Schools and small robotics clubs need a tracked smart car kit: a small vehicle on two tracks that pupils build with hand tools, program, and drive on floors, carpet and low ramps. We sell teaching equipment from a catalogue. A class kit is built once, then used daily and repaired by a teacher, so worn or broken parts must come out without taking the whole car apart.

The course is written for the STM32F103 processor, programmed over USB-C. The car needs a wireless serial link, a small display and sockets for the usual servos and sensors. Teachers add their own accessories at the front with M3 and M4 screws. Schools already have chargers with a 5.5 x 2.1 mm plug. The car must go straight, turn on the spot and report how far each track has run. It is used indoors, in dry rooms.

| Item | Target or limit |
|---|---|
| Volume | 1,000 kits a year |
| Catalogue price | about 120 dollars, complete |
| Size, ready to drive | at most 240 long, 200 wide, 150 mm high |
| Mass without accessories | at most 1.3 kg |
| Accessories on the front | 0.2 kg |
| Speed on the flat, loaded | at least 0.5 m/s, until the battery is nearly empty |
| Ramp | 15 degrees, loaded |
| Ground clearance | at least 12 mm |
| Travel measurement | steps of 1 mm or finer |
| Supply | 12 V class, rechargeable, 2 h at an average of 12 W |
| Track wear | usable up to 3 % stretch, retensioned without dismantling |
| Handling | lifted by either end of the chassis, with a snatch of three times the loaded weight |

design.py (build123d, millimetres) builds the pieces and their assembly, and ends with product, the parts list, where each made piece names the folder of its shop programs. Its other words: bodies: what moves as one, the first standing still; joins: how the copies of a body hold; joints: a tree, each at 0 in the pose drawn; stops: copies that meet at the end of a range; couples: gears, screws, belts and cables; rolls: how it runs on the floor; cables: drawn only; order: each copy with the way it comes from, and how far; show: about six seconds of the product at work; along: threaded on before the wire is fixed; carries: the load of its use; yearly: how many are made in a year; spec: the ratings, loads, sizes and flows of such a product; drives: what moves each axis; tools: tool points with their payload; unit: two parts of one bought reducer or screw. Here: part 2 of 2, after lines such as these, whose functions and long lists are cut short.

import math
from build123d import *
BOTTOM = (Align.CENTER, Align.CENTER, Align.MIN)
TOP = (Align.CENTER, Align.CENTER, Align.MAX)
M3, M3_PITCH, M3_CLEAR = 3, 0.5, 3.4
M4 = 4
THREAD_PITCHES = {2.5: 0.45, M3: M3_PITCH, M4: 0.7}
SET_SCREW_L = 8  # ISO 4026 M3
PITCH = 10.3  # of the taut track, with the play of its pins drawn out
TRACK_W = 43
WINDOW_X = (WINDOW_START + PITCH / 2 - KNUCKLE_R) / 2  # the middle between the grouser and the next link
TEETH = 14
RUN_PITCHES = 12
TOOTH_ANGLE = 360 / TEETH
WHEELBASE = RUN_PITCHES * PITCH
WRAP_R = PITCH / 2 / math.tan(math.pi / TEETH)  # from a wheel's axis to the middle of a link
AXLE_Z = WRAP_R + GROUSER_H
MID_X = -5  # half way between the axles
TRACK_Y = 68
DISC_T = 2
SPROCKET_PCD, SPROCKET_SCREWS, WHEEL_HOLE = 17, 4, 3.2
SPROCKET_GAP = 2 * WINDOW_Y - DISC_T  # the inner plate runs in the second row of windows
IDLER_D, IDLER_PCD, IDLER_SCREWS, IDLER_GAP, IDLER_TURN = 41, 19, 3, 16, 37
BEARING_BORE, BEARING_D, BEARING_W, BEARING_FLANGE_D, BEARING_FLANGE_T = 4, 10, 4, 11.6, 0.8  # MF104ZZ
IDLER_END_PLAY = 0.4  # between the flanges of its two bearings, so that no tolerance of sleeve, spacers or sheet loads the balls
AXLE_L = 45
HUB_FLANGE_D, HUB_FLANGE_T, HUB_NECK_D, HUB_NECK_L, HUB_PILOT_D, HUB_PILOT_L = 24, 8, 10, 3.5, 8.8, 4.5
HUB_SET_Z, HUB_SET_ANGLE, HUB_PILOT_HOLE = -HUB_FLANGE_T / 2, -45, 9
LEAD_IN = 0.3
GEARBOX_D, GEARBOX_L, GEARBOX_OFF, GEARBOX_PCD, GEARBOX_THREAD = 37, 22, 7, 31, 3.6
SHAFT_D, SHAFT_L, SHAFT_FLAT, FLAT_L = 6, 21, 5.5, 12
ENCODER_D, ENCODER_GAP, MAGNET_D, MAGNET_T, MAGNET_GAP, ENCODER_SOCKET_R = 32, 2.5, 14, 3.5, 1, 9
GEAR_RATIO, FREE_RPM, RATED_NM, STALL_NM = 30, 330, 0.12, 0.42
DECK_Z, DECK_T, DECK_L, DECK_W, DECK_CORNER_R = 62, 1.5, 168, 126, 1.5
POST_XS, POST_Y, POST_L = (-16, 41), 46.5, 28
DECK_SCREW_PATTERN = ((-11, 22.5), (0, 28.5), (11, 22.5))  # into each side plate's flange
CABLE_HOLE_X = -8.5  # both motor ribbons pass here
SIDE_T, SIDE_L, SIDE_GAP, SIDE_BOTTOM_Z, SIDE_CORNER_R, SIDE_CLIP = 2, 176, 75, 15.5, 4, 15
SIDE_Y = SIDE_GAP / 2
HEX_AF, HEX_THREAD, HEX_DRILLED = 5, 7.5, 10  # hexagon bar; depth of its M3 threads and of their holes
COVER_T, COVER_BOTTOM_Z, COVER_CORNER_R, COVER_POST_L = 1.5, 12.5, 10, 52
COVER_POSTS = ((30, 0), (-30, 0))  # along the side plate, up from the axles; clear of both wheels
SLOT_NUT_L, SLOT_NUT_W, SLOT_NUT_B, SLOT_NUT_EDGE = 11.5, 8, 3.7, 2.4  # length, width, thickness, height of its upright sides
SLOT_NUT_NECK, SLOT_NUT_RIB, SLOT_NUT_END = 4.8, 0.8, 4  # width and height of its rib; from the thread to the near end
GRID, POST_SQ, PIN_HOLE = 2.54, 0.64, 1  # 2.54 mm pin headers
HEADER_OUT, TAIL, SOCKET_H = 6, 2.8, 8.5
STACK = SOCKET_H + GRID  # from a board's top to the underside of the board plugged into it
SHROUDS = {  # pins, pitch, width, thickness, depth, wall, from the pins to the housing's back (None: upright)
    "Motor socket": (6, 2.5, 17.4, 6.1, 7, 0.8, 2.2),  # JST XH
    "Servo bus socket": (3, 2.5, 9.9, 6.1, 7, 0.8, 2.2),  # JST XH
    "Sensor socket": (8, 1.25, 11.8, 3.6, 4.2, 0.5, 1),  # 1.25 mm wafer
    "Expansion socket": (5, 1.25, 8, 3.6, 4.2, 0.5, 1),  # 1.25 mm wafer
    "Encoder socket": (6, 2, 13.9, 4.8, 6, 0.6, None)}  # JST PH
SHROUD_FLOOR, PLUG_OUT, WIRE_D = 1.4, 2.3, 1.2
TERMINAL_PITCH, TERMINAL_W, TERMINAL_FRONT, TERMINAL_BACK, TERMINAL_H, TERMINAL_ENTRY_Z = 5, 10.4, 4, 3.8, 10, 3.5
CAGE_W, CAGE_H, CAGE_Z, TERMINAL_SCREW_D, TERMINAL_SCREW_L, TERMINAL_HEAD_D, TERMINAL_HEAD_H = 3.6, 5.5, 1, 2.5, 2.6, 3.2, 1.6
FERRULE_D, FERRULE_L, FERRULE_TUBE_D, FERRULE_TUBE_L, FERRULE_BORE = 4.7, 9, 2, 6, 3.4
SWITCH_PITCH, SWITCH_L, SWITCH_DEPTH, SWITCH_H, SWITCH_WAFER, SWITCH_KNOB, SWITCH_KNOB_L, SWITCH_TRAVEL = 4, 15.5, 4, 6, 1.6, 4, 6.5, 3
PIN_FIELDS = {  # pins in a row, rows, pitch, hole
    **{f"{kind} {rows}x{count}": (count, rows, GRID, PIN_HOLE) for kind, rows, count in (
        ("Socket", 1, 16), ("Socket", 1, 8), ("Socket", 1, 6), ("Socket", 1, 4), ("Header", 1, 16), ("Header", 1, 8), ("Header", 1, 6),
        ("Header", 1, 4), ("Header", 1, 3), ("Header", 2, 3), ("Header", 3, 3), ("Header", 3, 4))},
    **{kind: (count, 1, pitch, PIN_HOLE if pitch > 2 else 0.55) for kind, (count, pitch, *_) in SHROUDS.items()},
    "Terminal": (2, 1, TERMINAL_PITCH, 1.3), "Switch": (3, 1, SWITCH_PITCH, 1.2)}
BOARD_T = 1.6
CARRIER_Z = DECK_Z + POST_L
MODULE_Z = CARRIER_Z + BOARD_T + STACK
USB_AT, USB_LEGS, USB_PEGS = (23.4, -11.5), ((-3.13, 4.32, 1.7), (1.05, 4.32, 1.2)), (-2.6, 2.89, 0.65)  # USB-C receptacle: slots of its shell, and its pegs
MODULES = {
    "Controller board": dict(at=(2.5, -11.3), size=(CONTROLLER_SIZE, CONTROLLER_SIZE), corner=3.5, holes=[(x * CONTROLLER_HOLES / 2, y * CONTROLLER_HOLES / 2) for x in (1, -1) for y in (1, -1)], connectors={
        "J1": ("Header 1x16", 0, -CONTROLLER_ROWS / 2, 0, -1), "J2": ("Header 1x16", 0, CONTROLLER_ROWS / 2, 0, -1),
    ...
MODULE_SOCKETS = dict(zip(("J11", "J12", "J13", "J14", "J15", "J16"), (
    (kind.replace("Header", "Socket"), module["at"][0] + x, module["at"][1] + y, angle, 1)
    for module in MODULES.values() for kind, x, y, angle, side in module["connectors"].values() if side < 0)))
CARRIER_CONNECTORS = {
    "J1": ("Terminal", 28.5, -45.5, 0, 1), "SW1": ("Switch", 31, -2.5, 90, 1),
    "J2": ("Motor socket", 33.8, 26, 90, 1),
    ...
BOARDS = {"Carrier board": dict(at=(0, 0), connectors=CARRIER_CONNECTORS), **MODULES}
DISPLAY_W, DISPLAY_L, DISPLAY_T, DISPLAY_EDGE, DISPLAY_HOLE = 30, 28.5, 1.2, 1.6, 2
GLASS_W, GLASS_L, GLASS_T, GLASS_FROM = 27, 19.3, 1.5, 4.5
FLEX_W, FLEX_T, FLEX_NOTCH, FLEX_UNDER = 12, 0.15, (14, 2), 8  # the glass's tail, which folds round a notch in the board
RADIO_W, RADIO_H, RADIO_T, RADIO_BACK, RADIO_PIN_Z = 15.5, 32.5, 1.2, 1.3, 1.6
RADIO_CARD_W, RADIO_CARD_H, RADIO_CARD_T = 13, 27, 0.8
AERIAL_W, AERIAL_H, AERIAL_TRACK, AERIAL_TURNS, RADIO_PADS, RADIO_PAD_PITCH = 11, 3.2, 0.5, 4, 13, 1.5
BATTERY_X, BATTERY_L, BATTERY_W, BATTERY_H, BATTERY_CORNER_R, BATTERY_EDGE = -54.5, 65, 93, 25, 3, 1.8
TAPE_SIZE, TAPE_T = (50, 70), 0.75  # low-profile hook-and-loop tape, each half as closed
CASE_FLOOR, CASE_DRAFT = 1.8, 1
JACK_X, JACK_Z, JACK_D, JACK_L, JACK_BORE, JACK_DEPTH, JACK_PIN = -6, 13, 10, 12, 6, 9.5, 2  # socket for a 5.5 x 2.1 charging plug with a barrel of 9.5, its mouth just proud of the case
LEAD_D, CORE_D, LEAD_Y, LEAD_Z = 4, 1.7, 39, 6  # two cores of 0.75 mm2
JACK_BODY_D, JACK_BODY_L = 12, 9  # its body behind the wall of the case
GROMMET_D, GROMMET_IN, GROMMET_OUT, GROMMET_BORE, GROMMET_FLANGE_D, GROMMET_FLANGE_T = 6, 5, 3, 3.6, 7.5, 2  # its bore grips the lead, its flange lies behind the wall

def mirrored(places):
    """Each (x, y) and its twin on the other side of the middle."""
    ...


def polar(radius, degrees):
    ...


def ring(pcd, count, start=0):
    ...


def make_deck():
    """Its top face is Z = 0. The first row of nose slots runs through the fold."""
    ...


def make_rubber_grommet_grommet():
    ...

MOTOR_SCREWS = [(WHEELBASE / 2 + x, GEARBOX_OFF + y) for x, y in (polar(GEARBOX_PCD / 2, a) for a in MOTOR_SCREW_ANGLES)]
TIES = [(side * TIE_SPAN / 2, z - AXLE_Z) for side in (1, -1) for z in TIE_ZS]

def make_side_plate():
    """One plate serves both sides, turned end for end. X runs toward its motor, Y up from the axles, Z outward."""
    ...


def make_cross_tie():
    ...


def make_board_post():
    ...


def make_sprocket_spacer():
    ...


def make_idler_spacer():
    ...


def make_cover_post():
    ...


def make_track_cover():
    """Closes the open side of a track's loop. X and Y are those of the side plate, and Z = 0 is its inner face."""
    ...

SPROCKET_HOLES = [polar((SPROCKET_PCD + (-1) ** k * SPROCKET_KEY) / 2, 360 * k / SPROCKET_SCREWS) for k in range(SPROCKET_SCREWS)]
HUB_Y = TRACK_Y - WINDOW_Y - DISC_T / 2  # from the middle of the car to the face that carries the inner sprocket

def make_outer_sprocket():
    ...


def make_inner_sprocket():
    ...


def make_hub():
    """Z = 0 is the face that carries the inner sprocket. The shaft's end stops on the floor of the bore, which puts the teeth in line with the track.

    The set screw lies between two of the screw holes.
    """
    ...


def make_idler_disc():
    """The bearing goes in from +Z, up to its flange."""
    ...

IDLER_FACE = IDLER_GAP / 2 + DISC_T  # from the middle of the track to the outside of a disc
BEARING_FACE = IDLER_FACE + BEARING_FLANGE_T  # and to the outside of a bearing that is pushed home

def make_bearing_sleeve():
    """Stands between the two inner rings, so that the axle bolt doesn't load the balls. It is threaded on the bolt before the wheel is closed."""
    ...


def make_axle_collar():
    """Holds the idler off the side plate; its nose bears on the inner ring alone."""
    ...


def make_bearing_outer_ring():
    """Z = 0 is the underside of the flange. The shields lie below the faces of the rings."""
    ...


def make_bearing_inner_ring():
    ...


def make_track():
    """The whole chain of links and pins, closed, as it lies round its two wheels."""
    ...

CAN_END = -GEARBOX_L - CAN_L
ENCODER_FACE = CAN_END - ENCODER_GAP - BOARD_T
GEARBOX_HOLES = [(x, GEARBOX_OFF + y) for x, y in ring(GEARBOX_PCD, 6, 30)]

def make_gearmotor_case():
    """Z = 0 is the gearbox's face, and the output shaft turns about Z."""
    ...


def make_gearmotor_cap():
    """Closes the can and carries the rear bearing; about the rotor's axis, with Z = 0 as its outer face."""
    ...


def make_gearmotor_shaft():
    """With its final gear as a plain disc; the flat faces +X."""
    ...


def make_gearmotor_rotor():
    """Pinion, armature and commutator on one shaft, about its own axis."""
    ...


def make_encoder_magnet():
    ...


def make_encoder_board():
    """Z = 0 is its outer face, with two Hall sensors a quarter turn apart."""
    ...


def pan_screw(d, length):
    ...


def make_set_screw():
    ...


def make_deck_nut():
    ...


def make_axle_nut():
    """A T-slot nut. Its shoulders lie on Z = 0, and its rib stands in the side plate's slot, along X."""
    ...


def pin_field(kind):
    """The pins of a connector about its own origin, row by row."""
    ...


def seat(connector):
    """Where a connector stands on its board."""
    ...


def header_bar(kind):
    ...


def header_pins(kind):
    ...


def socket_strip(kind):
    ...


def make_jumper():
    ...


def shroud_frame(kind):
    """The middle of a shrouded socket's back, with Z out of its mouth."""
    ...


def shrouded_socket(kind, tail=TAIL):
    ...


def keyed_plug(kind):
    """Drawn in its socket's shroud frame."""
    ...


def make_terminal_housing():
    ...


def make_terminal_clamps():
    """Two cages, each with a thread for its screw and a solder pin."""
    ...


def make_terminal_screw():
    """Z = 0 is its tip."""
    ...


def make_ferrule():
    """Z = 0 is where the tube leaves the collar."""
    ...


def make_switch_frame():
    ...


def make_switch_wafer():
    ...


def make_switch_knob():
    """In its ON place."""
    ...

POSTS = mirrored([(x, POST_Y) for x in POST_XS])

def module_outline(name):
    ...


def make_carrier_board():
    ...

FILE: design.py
def make_controller_board():
    with BuildPart() as board:
        extrude(module_outline("Controller board"), amount=BOARD_T)
        with BuildSketch():
            with Locations(USB_AT):
                for x, y, length in USB_LEGS:
                    with Locations(*mirrored([(x, y)])):
                        SlotOverall(length, 0.6)
                with Locations(*mirrored([USB_PEGS[:2]])):
                    Circle(USB_PEGS[2] / 2)
        extrude(amount=BOARD_T, mode=Mode.SUBTRACT)
    return board.part


def make_regulator_board():
    with BuildPart() as board:
        extrude(module_outline("Regulator board"), amount=BOARD_T)
    return board.part


def make_driver_board():
    with BuildPart() as board:
        extrude(module_outline("Driver board"), amount=BOARD_T)
    return board.part


def make_display_board():
    """About its row of pins; the glass lies toward +Y."""
    with BuildPart() as board:
        with BuildSketch():
            with Locations((0, DISPLAY_L / 2 - DISPLAY_EDGE)):
                RectangleRounded(DISPLAY_W, DISPLAY_L, 1.5)
                with GridLocations(DISPLAY_W - 2 * DISPLAY_HOLE, DISPLAY_L - 2 * DISPLAY_HOLE, 2, 2):
                    Circle(DISPLAY_HOLE / 2, mode=Mode.SUBTRACT)
            with Locations((0, DISPLAY_L - DISPLAY_EDGE)):
                Rectangle(*FLEX_NOTCH, align=(Align.CENTER, Align.MAX), mode=Mode.SUBTRACT)
            with Locations(*pin_field("Header 1x6")):
                Circle(PIN_HOLE / 2, mode=Mode.SUBTRACT)
        extrude(amount=DISPLAY_T)
    return board.part


def make_display_glass():
    with BuildPart() as glass:
        with Locations((0, GLASS_FROM, DISPLAY_T)):
            Box(GLASS_W, GLASS_L, GLASS_T, align=(Align.CENTER, Align.MIN, Align.MIN))
        chamfer(glass.edges().group_by(Axis.Z)[-1], 0.2)
    return glass.part


def make_display_flex():
    """Runs from the glass's far edge round the board's notch to its underside."""
    fold, radius = DISPLAY_L - DISPLAY_EDGE - FLEX_NOTCH[1], (DISPLAY_T + GLASS_T / 2 + FLEX_T) / 2
    with BuildPart() as flex:
        with BuildSketch(Plane.YZ):
            with Locations((fold, radius - FLEX_T)):
                Circle(radius)
                Circle(radius - FLEX_T, mode=Mode.SUBTRACT)
                Rectangle(radius, 2 * radius, align=(Align.MAX, Align.CENTER), mode=Mode.SUBTRACT)
            with Locations((fold, 0)):
                Rectangle(FLEX_UNDER, FLEX_T, align=(Align.MAX, Align.MAX))
            with Locations((fold, 2 * radius - FLEX_T)):
                Rectangle(fold - GLASS_FROM - GLASS_L, FLEX_T, align=(Align.MAX, Align.MAX))
        extrude(amount=FLEX_W / 2, both=True)
    return flex.part


def make_radio_board():
    """The radio's pieces are drawn about the underside of its header; its face looks to -Y."""
    with BuildPart() as board:
        with Locations((0, RADIO_BACK, GRID)):
            Box(RADIO_W, RADIO_T, RADIO_H, align=(Align.CENTER, Align.MIN, Align.MIN))
    return board.part


def make_radio_card():
    """The Bluetooth card on it, with its chip, crystal and memory."""
    face, top = RADIO_BACK - RADIO_CARD_T, GRID + RADIO_H - 0.3
    with BuildPart() as card:
        with Locations((0, face, top)):
            Box(RADIO_CARD_W, RADIO_CARD_T, RADIO_CARD_H, align=(Align.CENTER, Align.MIN, Align.MAX))
        for x, below, w, h in ((-1, 18, 5, 5), (2.6, 11.5, 2.5, 3.2), (-2.5, 11.5, 2, 1.2), (1.5, 23.5, 1.6, 2.4), (-3, 24, 1.6, 1)):
            with Locations((x, face, top - below)):
                Box(w, 0.8, h, align=(Align.CENTER, Align.MAX, Align.CENTER))
    return card.part


def make_radio_aerial():
    """The meander at the card's top, and the rows of edge pads."""
    top, step = GRID + RADIO_H - 1.1, AERIAL_W / (2 * AERIAL_TURNS)
    with BuildPart() as aerial:
        with BuildSketch(Plane.XZ.offset(RADIO_CARD_T - RADIO_BACK)):
            for k in range(2 * AERIAL_TURNS):
                with Locations(((k + 0.5) * step - AERIAL_W / 2, top - (AERIAL_H if k % 2 else 0))):
                    Rectangle(step + AERIAL_TRACK, AERIAL_TRACK)
            with Locations((0, top - AERIAL_H / 2)):
                with GridLocations(step, 0, 2 * AERIAL_TURNS + 1, 1):
                    Rectangle(AERIAL_TRACK, AERIAL_H)
            with Locations((0, top - 16)):
                with GridLocations(RADIO_CARD_W - 1.2, RADIO_PAD_PITCH, 2, RADIO_PADS):
                    Rectangle(1.2, 0.9)
        extrude(amount=0.15)
    return aerial.part


def make_radio_pins():
    with BuildPart() as pins:
        with Locations(*[(x, y, -HEADER_OUT) for x, y in pin_field("Header 1x4")]):
            Box(POST_SQ, POST_SQ, HEADER_OUT + GRID + RADIO_PIN_Z, align=BOTTOM)
        with Locations(*[(x, RADIO_BACK, GRID + RADIO_PIN_Z) for x, _ in pin_field("Header 1x4")]):
            Box(POST_SQ, RADIO_BACK, POST_SQ, align=(Align.CENTER, Align.MAX, Align.MAX))
    return pins.part


# ---------------------------------------------------------------- battery

JACK = Pos(JACK_X, BATTERY_W / 2, JACK_Z) * Rot(-90, 0, 0)
LEAD_OUTLET = Pos(BATTERY_L / 2, LEAD_Y, LEAD_Z) * Rot(0, 90, 0)


def make_battery_cover():
    """The pack is bought sealed."""
    with BuildPart() as cover:
        with BuildSketch(Plane.XY.offset(CASE_FLOOR)):
            RectangleRounded(BATTERY_L, BATTERY_W, BATTERY_CORNER_R)
        extrude(amount=BATTERY_H - CASE_FLOOR, taper=CASE_DRAFT)
        chamfer(cover.edges().group_by(Axis.Z)[-1], BATTERY_EDGE)
        with Locations(JACK):
            Cylinder(JACK_D / 2, JACK_L, align=TOP, mode=Mode.SUBTRACT)
        with Locations(JACK * Pos(0, 0, -JACK_L)):
            Cylinder(JACK_BODY_D / 2, JACK_BODY_L, align=BOTTOM, mode=Mode.SUBTRACT)
        with Locations(LEAD_OUTLET):
            Cylinder(GROMMET_D / 2, GROMMET_IN, align=TOP, mode=Mode.SUBTRACT)
        with Locations(LEAD_OUTLET * Pos(0, 0, -GROMMET_IN)):
            Cylinder(GROMMET_FLANGE_D / 2, GROMMET_FLANGE_T, align=BOTTOM, mode=Mode.SUBTRACT)
    return cover.part


def make_battery_base():
    with BuildPart() as base:
        with BuildSketch():
            RectangleRounded(BATTERY_L, BATTERY_W, BATTERY_CORNER_R)
        extrude(amount=CASE_FLOOR)
        chamfer(base.edges().group_by(Axis.Z)[0], BATTERY_EDGE / 2)
    return base.part


def make_charging_socket():
    """Z = 0 is its mouth."""
    with BuildPart() as jack:
        Cylinder(JACK_D / 2, JACK_L, align=TOP)
        with Locations((0, 0, -JACK_L)):
            Cylinder(JACK_BODY_D / 2, JACK_BODY_L, align=BOTTOM)
        Cylinder(JACK_BORE / 2, JACK_DEPTH, align=TOP, mode=Mode.SUBTRACT)
        chamfer(jack.edges().group_by(Axis.Z)[-1].sort_by(SortBy.RADIUS)[0], LEAD_IN)
        with Locations((0, 0, -JACK_DEPTH)):
            Cylinder(JACK_PIN / 2, JACK_DEPTH - 1, align=BOTTOM)
    return jack.part


def make_lead_grommet():
    """Z = 0 is the outside of the case."""
    with BuildPart() as grommet:
        Cylinder(GROMMET_D / 2, GROMMET_IN, align=TOP)
        Cylinder(GROMMET_D / 2, GROMMET_OUT, align=BOTTOM)
        with Locations((0, 0, -GROMMET_IN)):
            Cylinder(GROMMET_FLANGE_D / 2, GROMMET_FLANGE_T, align=BOTTOM)
        chamfer(grommet.edges().group_by(Axis.Z)[-1], 0.6)
        Hole(GROMMET_BORE / 2)
    return grommet.part


def make_tape():
    with BuildPart() as tape:
        Box(*TAPE_SIZE, TAPE_T, align=BOTTOM)
    return tape.part


# ---------------------------------------------------------------- places

FLIP = Rot(180, 0, 0)
SIDES = {"right": -1, "left": 1}
# Each side has a frame between its axles: X toward its sprocket, Y up, Z outward. The left side is the right one turned end for end
SIDE_FRAMES = [Location(Plane(origin=(MID_X, 0, AXLE_Z), x_dir=(-way, 0, 0), z_dir=(0, way, 0))) for way in SIDES.values()]
TOOTH_PHASE = 90 - 4 * TOOTH_ANGLE - math.degrees(math.atan2(WINDOW_X, WRAP_R))  # puts each tooth into the middle of a window
MOTORS = [side * Pos(WHEELBASE / 2, 0, SIDE_Y) for side in SIDE_FRAMES]
ROTORS = [motor * Pos(0, GEARBOX_OFF) for motor in MOTORS]
ENCODER_SOCKETS = [rotor * Pos(-ENCODER_SOCKET_R, 0, ENCODER_FACE - SHROUDS["Encoder socket"][3] / 2) * Rot(0, -90, 0) * Rot(0, 0, 90) for rotor in ROTORS]
HUBS = [side * Pos(WHEELBASE / 2, 0, HUB_Y) * Rot(0, 0, -way * TOOTH_PHASE) for side, way in zip(SIDE_FRAMES, SIDES.values())]
SET_SCREWS = [hub * Rot(0, 0, HUB_SET_ANGLE) * Pos(SHAFT_FLAT - SHAFT_D / 2 + SET_SCREW_L, 0, HUB_SET_Z) * Rot(0, 90, 0) for hub in HUBS]
IDLERS = [side * Pos(-WHEELBASE / 2, 0, TRACK_Y) * Rot(0, 0, IDLER_TURN) for side in SIDE_FRAMES]
IDLER_FACES = [idler * turn * Pos(0, 0, IDLER_FACE) for idler in IDLERS for turn in (Pos(), FLIP)]
BEARINGS = [face * Pos(0, 0, play) for face, play in zip(IDLER_FACES, 2 * (IDLER_END_PLAY, 0))]  # each idler lies against the flange of its inner bearing
BATTERY = Pos(BATTERY_X, 0, DECK_Z + 2 * TAPE_T)
BOARD_PLACES = {name: Pos(*board["at"], MODULE_Z if name in MODULES else CARRIER_Z) for name, board in BOARDS.items()}
FITTED = [(name, ref, connector[0]) for name, board in BOARDS.items() for ref, connector in board["connectors"].items()]


def place_of(board, ref):
    return BOARD_PLACES[board] * seat(BOARDS[board]["connectors"][ref])


def fitted(kind):
    """The places of all connectors of one kind, board by board."""
    return [place_of(board, ref) for board, ref, other in FITTED if other == kind]


DISPLAY = place_of("Controller board", "J3") * Pos(0, 0, STACK)
RADIO = place_of("Carrier board", "J17") * Pos(0, 0, SOCKET_H)
MOTOR_PLUGS = [place_of("Carrier board", ref) * shroud_frame(CARRIER_CONNECTORS[ref][0]) for ref in ("J2", "J3")]
FERRULES = [place_of("Carrier board", "J1") * Pos(x, -TERMINAL_FRONT - 0.3, TERMINAL_ENTRY_Z) * Rot(90, 0, 0) for x, _ in pin_field("Terminal")]


if __name__ == "__main__":
    screw_5, screw_6, screw_8, screw_10, screw_16, axle, deck_nut = *(pan_screw(M3, length) for length in (5, 6, 8, 10, 16)), pan_screw(M4, AXLE_L), make_deck_nut()
    side_plate, tie, post, track = make_side_plate(), make_cross_tie(), make_board_post(), make_track()
    case, cap, shaft, rotor, magnet, encoder = make_gearmotor_case(), make_gearmotor_cap(), make_gearmotor_shaft(), make_gearmotor_rotor(), make_encoder_magnet(), make_encoder_board()
    hub, set_screw, inner_sprocket, outer_sprocket, sprocket_spacer = make_hub(), make_set_screw(), make_inner_sprocket(), make_outer_sprocket(), make_sprocket_spacer()
    disc, idler_spacer, outer_ring, inner_ring = make_idler_disc(), make_idler_spacer(), make_bearing_outer_ring(), make_bearing_inner_ring()
    sleeve, collar, axle_nut = make_bearing_sleeve(), make_axle_collar(), make_axle_nut()
    cover_post, track_cover = make_cover_post(), make_track_cover()
    sockets = {kind: socket_strip(kind) for kind in PIN_FIELDS if kind.startswith("Socket")}
    bars = {kind: header_bar(kind) for kind in PIN_FIELDS if kind.startswith("Header")}
    pins = {kind: header_pins(kind) for kind in bars}
    encoder_socket, encoder_plug, motor_plug = shrouded_socket("Encoder socket", 0), keyed_plug("Encoder socket"), keyed_plug("Motor socket")
    jumper, ferrule, idler_ring = make_jumper(), make_ferrule(), ring(IDLER_PCD, IDLER_SCREWS)
    terminal, switch = place_of("Carrier board", "J1"), place_of("Carrier board", "SW1")
    assembly = Compound(children=[
        Pos(0, 0, DECK_Z) * make_deck(),  # Deck-1
        Pos(CABLE_HOLE_X, 0, DECK_Z) * make_rubber_grommet_grommet(),  # Deck grommet-1
        *[side * Pos(0, 0, SIDE_Y) * side_plate for side in SIDE_FRAMES],  # Side plate
        *[SIDE_FRAMES[0] * Pos(x, y, -SIDE_Y) * Rot(0, 0, 90) * tie for x, y in TIES],  # Cross tie
        *[side * Pos(x, y, SIDE_Y + SIDE_T) * screw_8 for side in SIDE_FRAMES for x, y in TIES],  # Tie screw
        *[Pos(x, y, DECK_Z) * post for x, y in POSTS],  # Board post
        *[Pos(x, y, DECK_Z - DECK_T) * FLIP * screw_8 for x, y in POSTS],  # Post screw
        *[Pos(x, y, DECK_Z) * screw_10 for x, y in mirrored(DECK_SCREW_PATTERN)],  # Deck screw
        *[Pos(x, y, DECK_Z - DECK_T - SIDE_T) * FLIP * deck_nut for x, y in mirrored(DECK_SCREW_PATTERN)],  # Deck nut
        *[place * case for place in MOTORS],  # Gearmotor case
        *[place * Pos(0, 0, CAN_END) * cap for place in ROTORS],  # Gearmotor cap
        *[place * Rot(0, 0, HUB_SET_ANGLE - way * TOOTH_PHASE) * shaft for place, way in zip(MOTORS, SIDES.values())],  # Gearmotor shaft
        *[place * rotor for place in ROTORS],  # Gearmotor rotor
        *[place * Pos(0, 0, ENCODER_FACE - MAGNET_GAP) * magnet for place in ROTORS],  # Encoder magnet
        *[place * Pos(0, 0, ENCODER_FACE) * encoder for place in ROTORS],  # Encoder board
        *[place * encoder_socket for place in ENCODER_SOCKETS],  # Encoder socket
        *[place * encoder_plug for place in ENCODER_SOCKETS],  # Encoder plug
        *[side * Pos(x, y, SIDE_Y + SIDE_T) * screw_5 for side in SIDE_FRAMES for x, y in MOTOR_SCREWS],  # Motor screw
        *[place * hub for place in HUBS],  # Hub
        *[place * set_screw for place in SET_SCREWS],  # Set screw
        *[place * inner_sprocket for place in HUBS],  # Inner sprocket
        *[place * Pos(0, 0, DISC_T + SPROCKET_GAP) * outer_sprocket for place in HUBS],  # Outer sprocket
        *[place * Pos(x, y, DISC_T) * sprocket_spacer for place in HUBS for x, y in SPROCKET_HOLES],  # Sprocket spacer
        *[place * Pos(x, y, -HUB_FLANGE_T) * FLIP * screw_16 for place in HUBS for x, y in SPROCKET_HOLES],  # Hub screw
        *[place * Pos(x, y, 2 * DISC_T + SPROCKET_GAP) * screw_8 for place in HUBS for x, y in SPROCKET_HOLES],  # Sprocket screw
        *[face * Pos(0, 0, -DISC_T) * disc for face in IDLER_FACES],  # Idler disc
        *[place * Pos(x, y, -IDLER_GAP / 2) * idler_spacer for place in IDLERS for x, y in idler_ring],  # Idler spacer
        *[face * Pos(x, y) * screw_8 for face in IDLER_FACES for x, y in idler_ring],  # Idler screw
        *[place * outer_ring for place in BEARINGS],  # Bearing outer ring
        *[place * inner_ring for place in BEARINGS],  # Bearing inner ring
        *[place * Pos(0, 0, BEARING_W - BEARING_FACE) * sleeve for place in IDLERS],  # Bearing sleeve
        *[place * Pos(0, 0, SIDE_Y + SIDE_T - TRACK_Y) * collar for place in IDLERS],  # Axle collar
        *[place * Pos(0, 0, BEARING_FACE + IDLER_END_PLAY) * axle for place in IDLERS],  # Axle bolt
        *[side * Pos(-WHEELBASE / 2, 0, SIDE_Y) * axle_nut for side in SIDE_FRAMES],  # Axle nut
        *[Pos(MID_X, way * TRACK_Y, AXLE_Z) * track for way in SIDES.values()],  # Track
        *[side * Pos(x, y, SIDE_Y + SIDE_T) * cover_post for side in SIDE_FRAMES for x, y in COVER_POSTS],  # Cover post
        *[side * Pos(x, y, SIDE_Y) * FLIP * screw_8 for side in SIDE_FRAMES for x, y in COVER_POSTS],  # Cover post screw
        *[side * Pos(0, 0, SIDE_Y + SIDE_T + COVER_POST_L) * track_cover for side in SIDE_FRAMES],  # Track cover
        *[side * Pos(x, y, SIDE_Y + SIDE_T + COVER_POST_L + COVER_T) * screw_8 for side in SIDE_FRAMES for x, y in COVER_POSTS],  # Cover screw
        BOARD_PLACES["Carrier board"] * make_carrier_board(),  # Carrier board-1
        BOARD_PLACES["Controller board"] * make_controller_board(),  # Controller board-1
        BOARD_PLACES["Regulator board"] * make_regulator_board(),  # Regulator board-1
        BOARD_PLACES["Driver board"] * make_driver_board(),  # Driver board-1
        *[Pos(x, y, CARRIER_Z + BOARD_T) * screw_6 for x, y in POSTS],  # Board screw
        terminal * make_terminal_housing(),  # Terminal housing-1
        terminal * make_terminal_clamps(),  # Terminal clamps-1
        *[terminal * Pos(x, y, TERMINAL_ENTRY_Z + FERRULE_TUBE_D / 2) * make_terminal_screw() for x, y in pin_field("Terminal")],  # Terminal screw
        *[place * ferrule for place in FERRULES],  # Ferrule
        switch * make_switch_frame(),  # Switch frame-1
        switch * make_switch_wafer(),  # Switch wafer-1
        switch * make_switch_knob(),  # Switch knob-1
        *[place * shrouded_socket("Motor socket") for place in fitted("Motor socket")],  # Motor socket
        *[place * shrouded_socket("Servo bus socket") for place in fitted("Servo bus socket")],  # Servo bus socket
        *[place * shrouded_socket("Sensor socket") for place in fitted("Sensor socket")],  # Sensor socket
        *[place * shrouded_socket("Expansion socket") for place in fitted("Expansion socket")],  # Expansion socket
        *[place * motor_plug for place in MOTOR_PLUGS],  # Motor plug
        *[place * sockets["Socket 1x16"] for place in fitted("Socket 1x16")],  # Socket 1x16
        *[place * sockets["Socket 1x8"] for place in fitted("Socket 1x8")],  # Socket 1x8
        *[place * sockets["Socket 1x6"] for place in fitted("Socket 1x6")],  # Socket 1x6
        *[place * sockets["Socket 1x4"] for place in fitted("Socket 1x4")],  # Socket 1x4
        *[place * bars["Header 1x16"] for place in fitted("Header 1x16")],  # Header 1x16 bar
        *[place * pins["Header 1x16"] for place in fitted("Header 1x16")],  # Header 1x16 pins
        *[place * bars["Header 1x8"] for place in fitted("Header 1x8")],  # Header 1x8 bar
        *[place * pins["Header 1x8"] for place in fitted("Header 1x8")],  # Header 1x8 pins
        *[place * bars["Header 1x6"] for place in fitted("Header 1x6")],  # Header 1x6 bar
        *[place * pins["Header 1x6"] for place in fitted("Header 1x6")],  # Header 1x6 pins
        *[place * bars["Header 1x4"] for place in fitted("Header 1x4")],  # Header 1x4 bar
        *[place * pins["Header 1x4"] for place in fitted("Header 1x4")],  # Header 1x4 pins
        *[place * bars["Header 1x3"] for place in fitted("Header 1x3")],  # Header 1x3 bar
        *[place * pins["Header 1x3"] for place in fitted("Header 1x3")],  # Header 1x3 pins
        *[place * bars["Header 2x3"] for place in fitted("Header 2x3")],  # Header 2x3 bar
        *[place * pins["Header 2x3"] for place in fitted("Header 2x3")],  # Header 2x3 pins
        *[place * bars["Header 3x3"] for place in fitted("Header 3x3")],  # Header 3x3 bar
        *[place * pins["Header 3x3"] for place in fitted("Header 3x3")],  # Header 3x3 pins
        *[place * bars["Header 3x4"] for place in fitted("Header 3x4")],  # Header 3x4 bar
        *[place * pins["Header 3x4"] for place in fitted("Header 3x4")],  # Header 3x4 pins
        *[place_of("Controller board", "J5") * Pos(-GRID / 2, y * GRID / 2, GRID) * jumper for y in (1, -1)],  # Boot jumper
        DISPLAY * make_display_board(),  # Display board-1
        DISPLAY * make_display_glass(),  # Display glass-1
        DISPLAY * make_display_flex(),  # Display flex-1
        DISPLAY * FLIP * bars["Header 1x6"],  # Display bar-1
        DISPLAY * FLIP * pins["Header 1x6"],  # Display pins-1
        RADIO * make_radio_board(),  # Radio board-1
        RADIO * make_radio_card(),  # Radio card-1
        RADIO * make_radio_aerial(),  # Radio aerial-1
        RADIO * bars["Header 1x4"],  # Radio bar-1
        RADIO * make_radio_pins(),  # Radio pins-1
        Pos(BATTERY_X, 0, DECK_Z) * make_tape(),  # Hook tape-1
        Pos(BATTERY_X, 0, DECK_Z + TAPE_T) * make_tape(),  # Loop tape-1
        BATTERY * make_battery_base(),  # Battery base-1
        BATTERY * make_battery_cover(),  # Battery cover-1
        BATTERY * JACK * make_charging_socket(),  # Charging socket-1
        BATTERY * LEAD_OUTLET * make_lead_grommet(),  # Lead grommet-1
    ])


# ---------------------------------------------------------------- product

UP, DOWN, AHEAD, BEHIND = [0, 0, 1], [0, 0, -1], [1, 0, 0], [-1, 0, 0]
GEARMOTOR = f"gear motor 37 mm with {GEAR_RATIO}:1 spur gearbox, 12 V, {FREE_RPM} rpm, {RATED_NM} N m, 2 A stalled, two-channel Hall encoder of 11 pulses"
GEARMOTOR_PIECES = ("Gearmotor case", "Gearmotor cap", "Gearmotor shaft", "Gearmotor rotor", "Encoder magnet", "Encoder board", "Encoder socket")
BEARING = "flanged ball bearing MF104ZZ, 4 x 10 x 4"
DISPLAY_UNIT, RADIO_UNIT = "OLED display module 0.96 inch, 128 x 64, SPI, 3.3 V 20 mA", "Bluetooth serial module BT04, 5 V 30 mA"
TERMINAL_UNIT, SWITCH_UNIT = "terminal block, 2 poles, pcb 5.00 mm, 300 V, 10 A", "slide switch SPDT, right angle, 30 V 5 A"
PACK = "12 V lithium-ion battery pack, cased, 3S 11.1 V, 2.5 Ah, 6 A, with protection board, thermistor, two-core lead and 5.5 x 2.1 charging socket"
PACK_PIECES = ("Battery base", "Battery cover", "Charging socket", "Lead grommet")
MOTOR_CABLE_PLUG = "crimp plug, 6 poles, keyed, "


def made(name, material, finish, **more):
    return {name: {"folder": name.lower().replace(" ", "_"), "material": material, "finish": finish, **more}}


def bought(name, what, material, finish, grams, **more):
    return {name: {"bought": what, "material": material, "finish": finish, "grams": grams, **more}}


def thread(start, end, d=M3, male=False):
    return {"male": male, "d": d, "pitch": THREAD_PITCHES[d], "from": list(start), "to": list(end)}


def hexagon(name, length, material="brass C360", finish="brass"):
    ends = [((0, 0, 0), (0, 0, HEX_THREAD)), ((0, 0, length), (0, 0, length - HEX_THREAD))]
    return made(name, material, finish, threads=[thread(*end) for end in ends])


def copies(piece, count=1, batch=0):
    """The names of `count` copies; batch 0 is the right side and 1 the left."""
    return [f"{piece}-{batch * count + k + 1}" for k in range(count)]


def pieces_of(kind):
    """The pieces of a connector; the first is soldered to the board."""
    if kind.startswith("Header"):
        return [f"{kind} pins", f"{kind} bar"]
    return {"Terminal": ["Terminal clamps", "Terminal housing"], "Switch": ["Switch frame", "Switch wafer", "Switch knob"]}.get(kind, [kind])


def connector_copies(board, ref):
    kind = BOARDS[board]["connectors"][ref][0]
    number = [(b, r) for b, r, other in FITTED if other == kind].index((board, ref)) + 1
    return [f"{piece}-{number}" for piece in pieces_of(kind)]


def put(what, way=None, travel=30):
    what = [what] if isinstance(what, str) else what
    return {"put": what, "from": list(way), "travel": travel} if way else {"put": what}


def group(name, *steps):
    return {"group": name, "steps": list(steps)}


def board_group(board):
    return group(board.lower(), put(f"{board}-1"), *(put(connector_copies(board, ref), UP if c[4] > 0 else DOWN, 15) for ref, c in BOARDS[board]["connectors"].items()))


def side_groups(k, side):
    """The sprocket, the idler and the side plate with its motor, each built on the bench. The idler is stacked on its bolt, which pilots every part."""
    out, inward = [0, SIDES[side], 0], [0, -SIDES[side], 0]
    bearing = lambda n: [f"Bearing outer ring-{n}", f"Bearing inner ring-{n}"]
    outer, inner = 2 * k + 1, 2 * k + 2
    return [
        group(f"{side} sprocket", put(f"Hub-{k + 1}"), put(f"Inner sprocket-{k + 1}", out), put(copies("Sprocket spacer", SPROCKET_SCREWS, k), out),
              put(copies("Hub screw", SPROCKET_SCREWS, k), inward), put(f"Outer sprocket-{k + 1}", out), put(copies("Sprocket screw", SPROCKET_SCREWS, k), out)),
        group(f"{side} idler", put(f"Idler disc-{outer}"), put(copies("Idler spacer", IDLER_SCREWS, k), inward), put(copies("Idler screw", IDLER_SCREWS, outer - 1), out),
              put(bearing(outer), out), put(f"Axle bolt-{k + 1}", out, 60), put(f"Bearing sleeve-{k + 1}", inward, 50), put(f"Idler disc-{inner}", inward, 40),
              put(bearing(inner), inward, 40), put(copies("Idler screw", IDLER_SCREWS, inner - 1), inward, 40), put(f"Axle collar-{k + 1}", inward, 40)),
        group(f"{side} frame", put(f"Side plate-{k + 1}"), put([f"{piece}-{k + 1}" for piece in GEARMOTOR_PIECES], inward), put(copies("Motor screw", 4, k), out),
              put(copies("Cover post", 2, k), out, 60), put(copies("Cover post screw", 2, k), inward))]


def wheel_steps(k, side):
    """The axle's nut is set into its slot from the open underside."""
    return [{"put": [f"Axle nut-{k + 1}"], "path": [[0, -2 * SIDES[side], 0], [0, 0, -40]]}, put(f"@{side} idler", [0, SIDES[side], 0]),
            put(f"@{side} sprocket", [0, SIDES[side], 0], 40), put(f"Set screw-{k + 1}", SET_SCREWS[k].z_axis.direction, 30), {"put": [f"Track-{k + 1}"], "in_place": "opened"},
            put(f"Track cover-{k + 1}", [0, SIDES[side], 0]), put(copies("Cover screw", 2, k), [0, SIDES[side], 0])]


def ribbon_step(k):
    """A ribbon goes down through the grommet with its small plug first, which is then pushed home from the open underside."""
    plug = (ENCODER_SOCKETS[k] * Pos(0, 0, SHROUDS["Encoder socket"][4] - 1)).position
    return {"put": [f"Encoder plug-{k + 1}"], "path": [[round(CABLE_HOLE_X - plug.X, 2), 0, 0], [0, round(-plug.Y, 2), 0], [0, 0, DECK_Z]]}


def side_bodies(k, side):
    return {f"{side} sprocket": [f"{piece}-{k + 1}" for piece in ("Gearmotor shaft", "Hub", "Set screw", "Inner sprocket", "Outer sprocket")]
            + [name for piece in ("Sprocket spacer", "Hub screw", "Sprocket screw") for name in copies(piece, SPROCKET_SCREWS, k)],
            f"{side} idler": copies("Idler disc", 2, k) + copies("Bearing outer ring", 2, k) + copies("Idler spacer", IDLER_SCREWS, k) + copies("Idler screw", 2 * IDLER_SCREWS, k),
            f"{side} rotor": [f"Gearmotor rotor-{k + 1}", f"Encoder magnet-{k + 1}"]}


def cable(d, finish, *points):
    return {"d": d, "finish": finish, "through": [["frame", [round(v, 2) for v in Vector(at)], [round(v, 3) for v in Vector(way).normalized()]] for at, way in points]}


def motor_ribbon(k, bends):
    """Six wires side by side from the carrier's plug to the encoder's. A bend is (point, heading, direction across the ribbon)."""
    wires = []
    for n, ((x, _), (far_x, _)) in enumerate(zip(pin_field("Motor socket"), pin_field("Encoder socket"))):
        start = MOTOR_PLUGS[k] * Pos(x, 0, SHROUDS["Motor socket"][4] + 0.5)
        end = ENCODER_SOCKETS[k] * Pos(far_x, 0, SHROUDS["Encoder socket"][4] + 0.5)
        between = [(Vector(at) + Vector(across) * (n - 2.5) * (WIRE_D + 0.1), way) for at, way, across in bends]
        wires.append(cable(WIRE_D, "white plastic", (start.position, start.z_axis.direction), *between, (end.position, -end.z_axis.direction)))
    return wires


RIGHT_RIBBON = [((50.5, 25.5, 86), (0, -0.1, -1), (0, 1.3, 0)), ((45, 23, 73), (-0.7, -0.3, -1), (0, 1.05, 0)), ((31, 18, 64.5), (-1, -0.5, 0), (-0.4, 0.9, 0)),
                ((12, 7, 70), (-1, -0.55, 0.2), (-0.45, 0.9, 0)), ((CABLE_HOLE_X + 3, 0, DECK_Z), DOWN, (0, 1, 0)), ((3, 3, 47), (1, 0.5, -0.6), (-0.2, 1, 0)), ((17, 14, 38), (1, 0.5, -0.4), (0, 0.7, 0.7))]
# The left ribbon hangs in a loop under the deck, which gives its plugs 25 mm of slack
LEFT_RIBBON = [((-19.5, 0, CARRIER_Z - 0.5), DOWN, (0, -1.4, 0)), ((-16.5, 0, 77), (0.4, 0, -1), (0, -1, 0)), ((CABLE_HOLE_X - 3.5, 0, DECK_Z), DOWN, (0, -1, 0)),
               ((-7, -2, 42), (0.1, -0.2, -1), (0.2, -1, 0.2)), ((-18, -9, 23), (-1, -0.4, 0), (0.3, -0.9, 0.3)), ((-34, -16, 29), (-1, -0.3, 0.4), (0.35, -0.35, 0.9))]
LEAD_END = Vector(23, -57, 79)
FERRULE_MOUTHS = [(place * Pos(0, 0, 3)).position for place in FERRULES]

product = {
    "name": "Tracked smart car",
    "yearly": 1000,
    "pieces": {
        **made("Deck", "aluminium 5052-H32", "aluminium"),
        **made("Side plate", "aluminium 5052-H32", "dark grey anodised"),
        **hexagon("Cross tie", SIDE_GAP), **hexagon("Board post", POST_L), **hexagon("Sprocket spacer", SPROCKET_GAP), **hexagon("Idler spacer", IDLER_GAP),
        **hexagon("Cover post", COVER_POST_L, "aluminium 6061-T6", "aluminium"),
        **made("Track cover", "aluminium 5052-H32", "aluminium"),
        **made("Hub", "aluminium 6061-T6", "aluminium", threads=[thread((*polar(SHAFT_D / 2, HUB_SET_ANGLE), HUB_SET_Z), (*polar(HUB_FLANGE_D / 2, HUB_SET_ANGLE), HUB_SET_Z))]),
        **made("Inner sprocket", "aluminium 5052-H32", "aluminium"),
        **made("Outer sprocket", "aluminium 5052-H32", "aluminium"),
        **made("Idler disc", "aluminium 5052-H32", "aluminium"),
        **made("Bearing sleeve", "brass C360", "brass"),
        **made("Axle collar", "brass C360", "brass"),
        **made("Carrier board", "FR4", "#17784a plastic"),
        **made("Controller board", "FR4", "#17784a plastic"),
        **made("Regulator board", "FR4", "#17784a plastic"),
        **made("Driver board", "FR4", "#17784a plastic"),
        **bought("Track", f"plastic link track chain, {TRACK_W} mm wide, {2 * RUN_PITCHES + TEETH} links of {PITCH} mm pitch on steel pins", "ABS", "black plastic", 76),
        **bought("Gearmotor case", GEARMOTOR, "steel", "zinc steel", 105, threads=[thread((x, y, 0), (x, y, -GEARBOX_THREAD)) for x, y in GEARBOX_HOLES]),
        **bought("Gearmotor cap", GEARMOTOR, "PA6", "black plastic", 3),
        **bought("Gearmotor shaft", GEARMOTOR, "steel", "steel", 13),
        **bought("Gearmotor rotor", GEARMOTOR, "steel", "copper", 36),

        **bought("Encoder magnet", GEARMOTOR, "ferrite", "black plastic", 2),
        **bought("Encoder board", GEARMOTOR, "FR4", "#17603a plastic", 2.5),
        **bought("Encoder socket", GEARMOTOR, "PA6", "white plastic", 0.5),
        **bought("Bearing outer ring", BEARING, "bearing steel 100Cr6", "steel", 1.1),
        **bought("Bearing inner ring", BEARING, "bearing steel 100Cr6", "steel", 0.4),
        **bought("Axle bolt", f"pan head machine screw DIN 7985 M4x{AXLE_L}, with locking patch", "steel", "zinc steel", 5, threads=[thread((0, 0, 0), (0, 0, -AXLE_L), M4, True)]),
        **bought("Axle nut", "T-slot nut for profile, slot 5, M4, drop-in with ball, steel", "mild steel", "zinc steel", 2.4, threads=[thread((0, 0, SLOT_NUT_RIB), (0, 0, -SLOT_NUT_B), M4)]),
        # Set, motor, tie, hub, sprocket, idler and cover post screws go in with medium threadlocker, which isn't listed as a join
        "Set screw": {"bought": f"ISO4026 M3x{SET_SCREW_L}"},
        "Motor screw": {"bought": "ISO7045 M3x5"},
        "Board screw": {"bought": "ISO7045 M3x6"},
        **{name: {"bought": "ISO7045 M3x8"} for name in ("Tie screw", "Post screw", "Sprocket screw", "Idler screw", "Cover post screw", "Cover screw")},
        "Deck screw": {"bought": "ISO7045 M3x10"},
        "Hub screw": {"bought": "ISO7045 M3x16"},
        "Deck nut": {"bought": "ISO10511 M3"},
        **bought("Deck grommet", "rubber grommet for a 20 mm hole, 20 x 15, 1.5 mm panel", "rubber", "black rubber", 1.9, flexible=True),
        **bought("Terminal housing", TERMINAL_UNIT, "PA6", "#2f74d0 plastic", 0.5),
        **bought("Terminal clamps", TERMINAL_UNIT, "brass", "tin", 0.9,
                 threads=[thread((x, y, TERMINAL_ENTRY_Z + FERRULE_TUBE_D / 2), (x, y, CAGE_Z + CAGE_H), TERMINAL_SCREW_D) for x, y in pin_field("Terminal")]),
        # The terminal's own two screws: they come in it, and the last step of the order only tightens them on the ferrules
        **bought("Terminal screw", "terminal screw M2.5, slotted", "steel", "zinc steel", 0.2, threads=[thread((0, 0, 0), (0, 0, TERMINAL_SCREW_L), TERMINAL_SCREW_D, True)]),
        # Crimped on the cores of the battery's lead, as the motor and encoder plugs are on their ribbons; cables take no joins
        **bought("Ferrule", "insulated wire ferrule, 1 mm2", "copper", "#e02a2e plastic", 0.2),
        **bought("Switch frame", SWITCH_UNIT, "steel", "zinc steel", 1.3),
        **bought("Switch wafer", SWITCH_UNIT, "bakelite", "#8c2a1c plastic", 0.2),
        **bought("Switch knob", SWITCH_UNIT, "acetal (POM)", "black plastic", 0.2),
        **bought("Motor socket", "board socket JST XH, 6 poles, right angle, 3 A", "PA6", "white plastic", 0.8),
        **bought("Servo bus socket", "board socket JST XH, 3 poles, right angle, 3 A", "PA6", "white plastic", 0.4),
        **bought("Sensor socket", "board socket 1.25 mm, 8 poles, right angle, 1 A", "PA6", "#eee2c0 plastic", 0.2),
        **bought("Expansion socket", "board socket 1.25 mm, 5 poles, right angle, 1 A", "PA6", "#eee2c0 plastic", 0.15),
        **bought("Motor plug", MOTOR_CABLE_PLUG + "JST XH, 3 A", "PA6", "white plastic", 0.8),
        **bought("Encoder plug", MOTOR_CABLE_PLUG + "JST PH, 2 A", "PA6", "white plastic", 0.5),
        **{name: entry for kind, (count, rows, *_) in PIN_FIELDS.items() if kind.startswith("Socket")
           for name, entry in bought(kind, f"upright female header, {count} ways, 2.54 mm pitch, {SOCKET_H} mm high, 3 A", "PBT-GF30", "black plastic", round(0.07 * count, 2)).items()},
        **{name: entry for kind, (count, rows, *_) in PIN_FIELDS.items() if kind.startswith("Header")
           for part, material, finish, grams in (("bar", "PBT-GF30", "black plastic", 0.02), ("pins", "brass", "tin", 0.04))
           for name, entry in bought(f"{kind} {part}", f"upright pin header, {rows} x {count} ways, 2.54 mm pitch, 3 A", material, finish, round(grams * count * rows, 2)).items()},
        **bought("Boot jumper", "jumper, 2.54 mm pitch", "PBT-GF30", "black plastic", 0.1),
        **bought("Display board", DISPLAY_UNIT, "FR4", "#27508f plastic", 1.9),
        **bought("Display glass", DISPLAY_UNIT, "glass", "#55534f paint", 1.9),
        **bought("Display flex", DISPLAY_UNIT, "PET", "#3b3f66 plastic", 0.03),
        **bought("Display bar", DISPLAY_UNIT, "PBT-GF30", "black plastic", 0.12),
        **bought("Display pins", DISPLAY_UNIT, "brass", "tin", 0.24),
        **bought("Radio board", RADIO_UNIT, "FR4", "#3f8796 plastic", 1.3),
        **bought("Radio card", RADIO_UNIT, "FR4", "#2c4666 plastic", 0.8),
        **bought("Radio aerial", RADIO_UNIT, "copper", "gold", 0.05),
        **bought("Radio bar", RADIO_UNIT, "PBT-GF30", "black plastic", 0.08),
        **bought("Radio pins", RADIO_UNIT, "brass", "tin", 0.16),
        **bought("Hook tape", "self-adhesive hook tape, low profile, 50 x 70", "fabric", "black fabric", 1.5),
        **bought("Loop tape", "self-adhesive loop tape, low profile, 50 x 70", "fabric", "black fabric", 1.5),
        **bought("Battery base", PACK, "ABS V0", "#262628 plastic", 13),
        **bought("Battery cover", PACK, "ABS V0", "#262628 plastic", 166),  # with the cells, 45 g each, and their protection board
        **bought("Charging socket", PACK, "PBT-GF30", "black plastic", 1.4),
        **bought("Lead grommet", PACK, "rubber", "black rubber", 0.3)},
    "bodies": {"frame": [], **{name: members for k, side in enumerate(SIDES) for name, members in side_bodies(k, side).items()}, "power switch": ["Switch knob-1"]},
    "joins": [
        *([connector_copies(board, ref)[0], f"{board}-1", "solder"] for board, ref, _ in FITTED),
        *([*connector_copies(board, ref), "press"] for board, ref, kind in FITTED if kind.startswith("Header")),
        ["Display pins-1", "Display board-1", "solder"], ["Radio pins-1", "Radio board-1", "solder"],
        *([connector_copies(*header)[0], connector_copies("Carrier board", socket)[0], "press"]
          for header, socket in zip(((board, ref) for board in MODULES for ref in ("J1", "J2")), MODULE_SOCKETS)),
        ["Display pins-1", connector_copies("Controller board", "J3")[0], "press"],
        ["Radio pins-1", connector_copies("Carrier board", "J17")[0], "press"],
        *([name, "Header 2x3 pins-1", "press"] for name in copies("Boot jumper", 2)),
        *([f"{end} plug-{k}", f"{end} socket-{k}", "press"] for end in ("Motor", "Encoder") for k in (1, 2)),
        ["Hook tape-1", "Deck-1", "glue"], ["Loop tape-1", "Battery base-1", "glue"],
        ["Loop tape-1", "Hook tape-1", "glue"]],
    "joints": [
        *({"name": f"{side} {part}", "type": "hinge", "on": "frame", "moves": f"{side} {part}", "at": list(places[k].position), "axis": [0, 1, 0]}
          for k, side in enumerate(SIDES) for part, places in (("sprocket", HUBS), ("idler", IDLERS), ("rotor", ROTORS))),
        {"name": "power switch", "type": "slide", "on": "frame", "moves": "power switch", "at": list(place_of("Carrier board", "SW1").position), "axis": [0, 1, 0], "range": [0, SWITCH_TRAVEL]}],
    "stops": [{"joint": "power switch", "at": end, "between": ["Switch knob-1", "Switch frame-1"]} for end in (0, SWITCH_TRAVEL)],
    # Each track runs on both plates of its sprocket and on both discs of its idler
    "couples": [
        *({"follows": f"{side} idler", "drive": f"{side} sprocket", "between": [disc_name, f"{plate}-{k + 1}"], "belt": f"Track-{k + 1}"}
          for k, side in enumerate(SIDES) for disc_name, plate in zip(copies("Idler disc", 2, k), ("Outer sprocket", "Inner sprocket"))),
        *({"follows": f"{side} rotor", "drive": f"{side} sprocket", "ratio": GEAR_RATIO, "between": [f"Gearmotor rotor-{k + 1}", f"Gearmotor shaft-{k + 1}"], "unit": True} for k, side in enumerate(SIDES))],
    "drives": [{"joint": f"{side} sprocket", "by": [f"Gearmotor case-{k + 1}", f"Gearmotor shaft-{k + 1}"], "rated": RATED_NM, "peak": STALL_NM, "speed": FREE_RPM * 6, "brake": False} for k, side in enumerate(SIDES)],
    "rolls": {"along": AHEAD, "wheels": [[f"{side} sprocket", f"Outer sprocket-{k + 1}"] for k, side in enumerate(SIDES)]},
    "tools": [{"on": "Deck-1", "at": [62, 0, DECK_Z], "payload_kg": 0.2}],
    "carries": [{"on": ["Deck-1"], "newtons": 2}],
    # Rails
    #   VBAT 11.1 V (12.6 full), 2.5 Ah, 6 A at most: the pack with its own protection, lead, terminal J1, 5 A fuse, slide switch. The switch cuts all drives.
    #     A diode behind the fuse shorts a battery that is wired the wrong way round. USB feeds the controller alone.
    #   VIN, behind the switch: the driver (4 A at most), the regulator (0.5 A) and the divider that the controller reads. A 15 V suppressor clamps what the motors return.
    #   5 V, 1 A, from the regulator board: controller, radio, range finder, servo and expansion ports, whose signals all go to 5 V tolerant pins.
    #   3.3 V, 0.15 A, from the controller board: processor, display, both encoders, the driver's enable and current setting, line sensor and bumper ports.
    # Motors: DRV8424P bridge A, socket J2 and the front ribbon to the right motor; bridge B, socket J3 and the rear ribbon to the left one. Timer 3 drives both.
    #   A bridge bears 2.5 A (4 A peak) and chops at 2 A: the motor's stall current at 12 V, and the rating of the encoder's plug. That holds in a jam and on reversing at speed.
    # Encoders: four wires of the same ribbons (3.3 V, ground, A, B), to timers 4 and 2 of the controller: 1320 counts a sprocket turn.
    "cables": [
        *motor_ribbon(0, RIGHT_RIBBON), *motor_ribbon(1, LEFT_RIBBON),
        cable(LEAD_D, "black rubber", ((BATTERY * LEAD_OUTLET * Pos(0, 0, -GROMMET_IN)).position, AHEAD), ((-12, LEAD_Y, BATTERY.position.Z + LEAD_Z), AHEAD), ((7, 29, 67.3), (0.6, -1, 0)),
              ((12, 7, 66), (0.2, -1, 0)), ((19, -28, 75), (0.2, -1, 0.25)), (LEAD_END, (0, -1, 0))),
        cable(2.4, "black rubber", (LEAD_END + Vector(-0.7, 0, 0), (0, -1, 0)), (LEAD_END + Vector(-0.5, -4, 0), (0.1, -1, 0)), ((24.2, -69, 87), (0.15, 0, 1)), (FERRULE_MOUTHS[0] + Vector(0, -8, 0), (0, 1, 0)), (FERRULE_MOUTHS[0], (0, 1, 0))),
        cable(CORE_D, "#e0305a plastic", (LEAD_END + Vector(1.3, 0, 0), (0, -1, 0)), ((28.5, -70, 88), (0.3, 0, 1)), (FERRULE_MOUTHS[1] + Vector(0, -8, 0), (0, 1, 0)), (FERRULE_MOUTHS[1], (0, 1, 0)))],
    # A track is laid round its wheels open and closed with its last pin; one hand then draws the idler out along its slot, and the other tightens the bolt from outside
    "order": [
        *(step for k, side in enumerate(SIDES) for step in side_groups(k, side)),
        *(board_group(board) for board in BOARDS),
        group("battery", put([f"{piece}-1" for piece in PACK_PIECES]), put("Loop tape-1", DOWN, 10)),
        group("deck", put("Deck-1"), put("Deck grommet-1", UP, 10), put(copies("Board post", 4), UP), put(copies("Post screw", 4), DOWN)),
        put("@right frame"), put(copies("Cross tie", 4), [0, 1, 0], 80), put(copies("Tie screw", 4), [0, -1, 0]), put("@left frame", [0, 1, 0], 80), put(copies("Tie screw", 4, 1), [0, 1, 0]),
        put("@deck", UP, 40), put(copies("Deck screw", 6), UP), put(copies("Deck nut", 6), DOWN, 60),
        *(ribbon_step(k) for k in range(len(SIDES))), *(step for k, side in enumerate(SIDES) for step in wheel_steps(k, side)),
        put("@carrier board", UP, 40), put(copies("Board screw", 4), UP), put("Motor plug-1", AHEAD, 15), put("Motor plug-2", BEHIND, 15),
        *(put(f"@{board.lower()}", UP) for board in MODULES), *(put(name, UP, 15) for name in copies("Boot jumper", 2)),
        put([f"Display {part}-1" for part in ("board", "glass", "flex", "bar", "pins")], UP), put([f"Radio {part}-1" for part in ("board", "card", "aerial", "bar", "pins")], UP),
        put("Hook tape-1", UP, 60), {"put": ["@battery"], "path": [[0, 0, 1], [-80, 0, 0]]}, put(copies("Ferrule", 2), [0, -1, 0], 20), put(copies("Terminal screw", 2), UP, 15)],
    "show": [{"move": {"roll": 220}, "seconds": 2.2}, {"move": {"roll": -120}, "seconds": 2.6}, {"move": {"roll": 0}, "seconds": 1.2}],
    "spec": {"grams": 1240, "size": [202, 191, 135], "volts": 12, "watts": 12, "run_hours": 2},
}
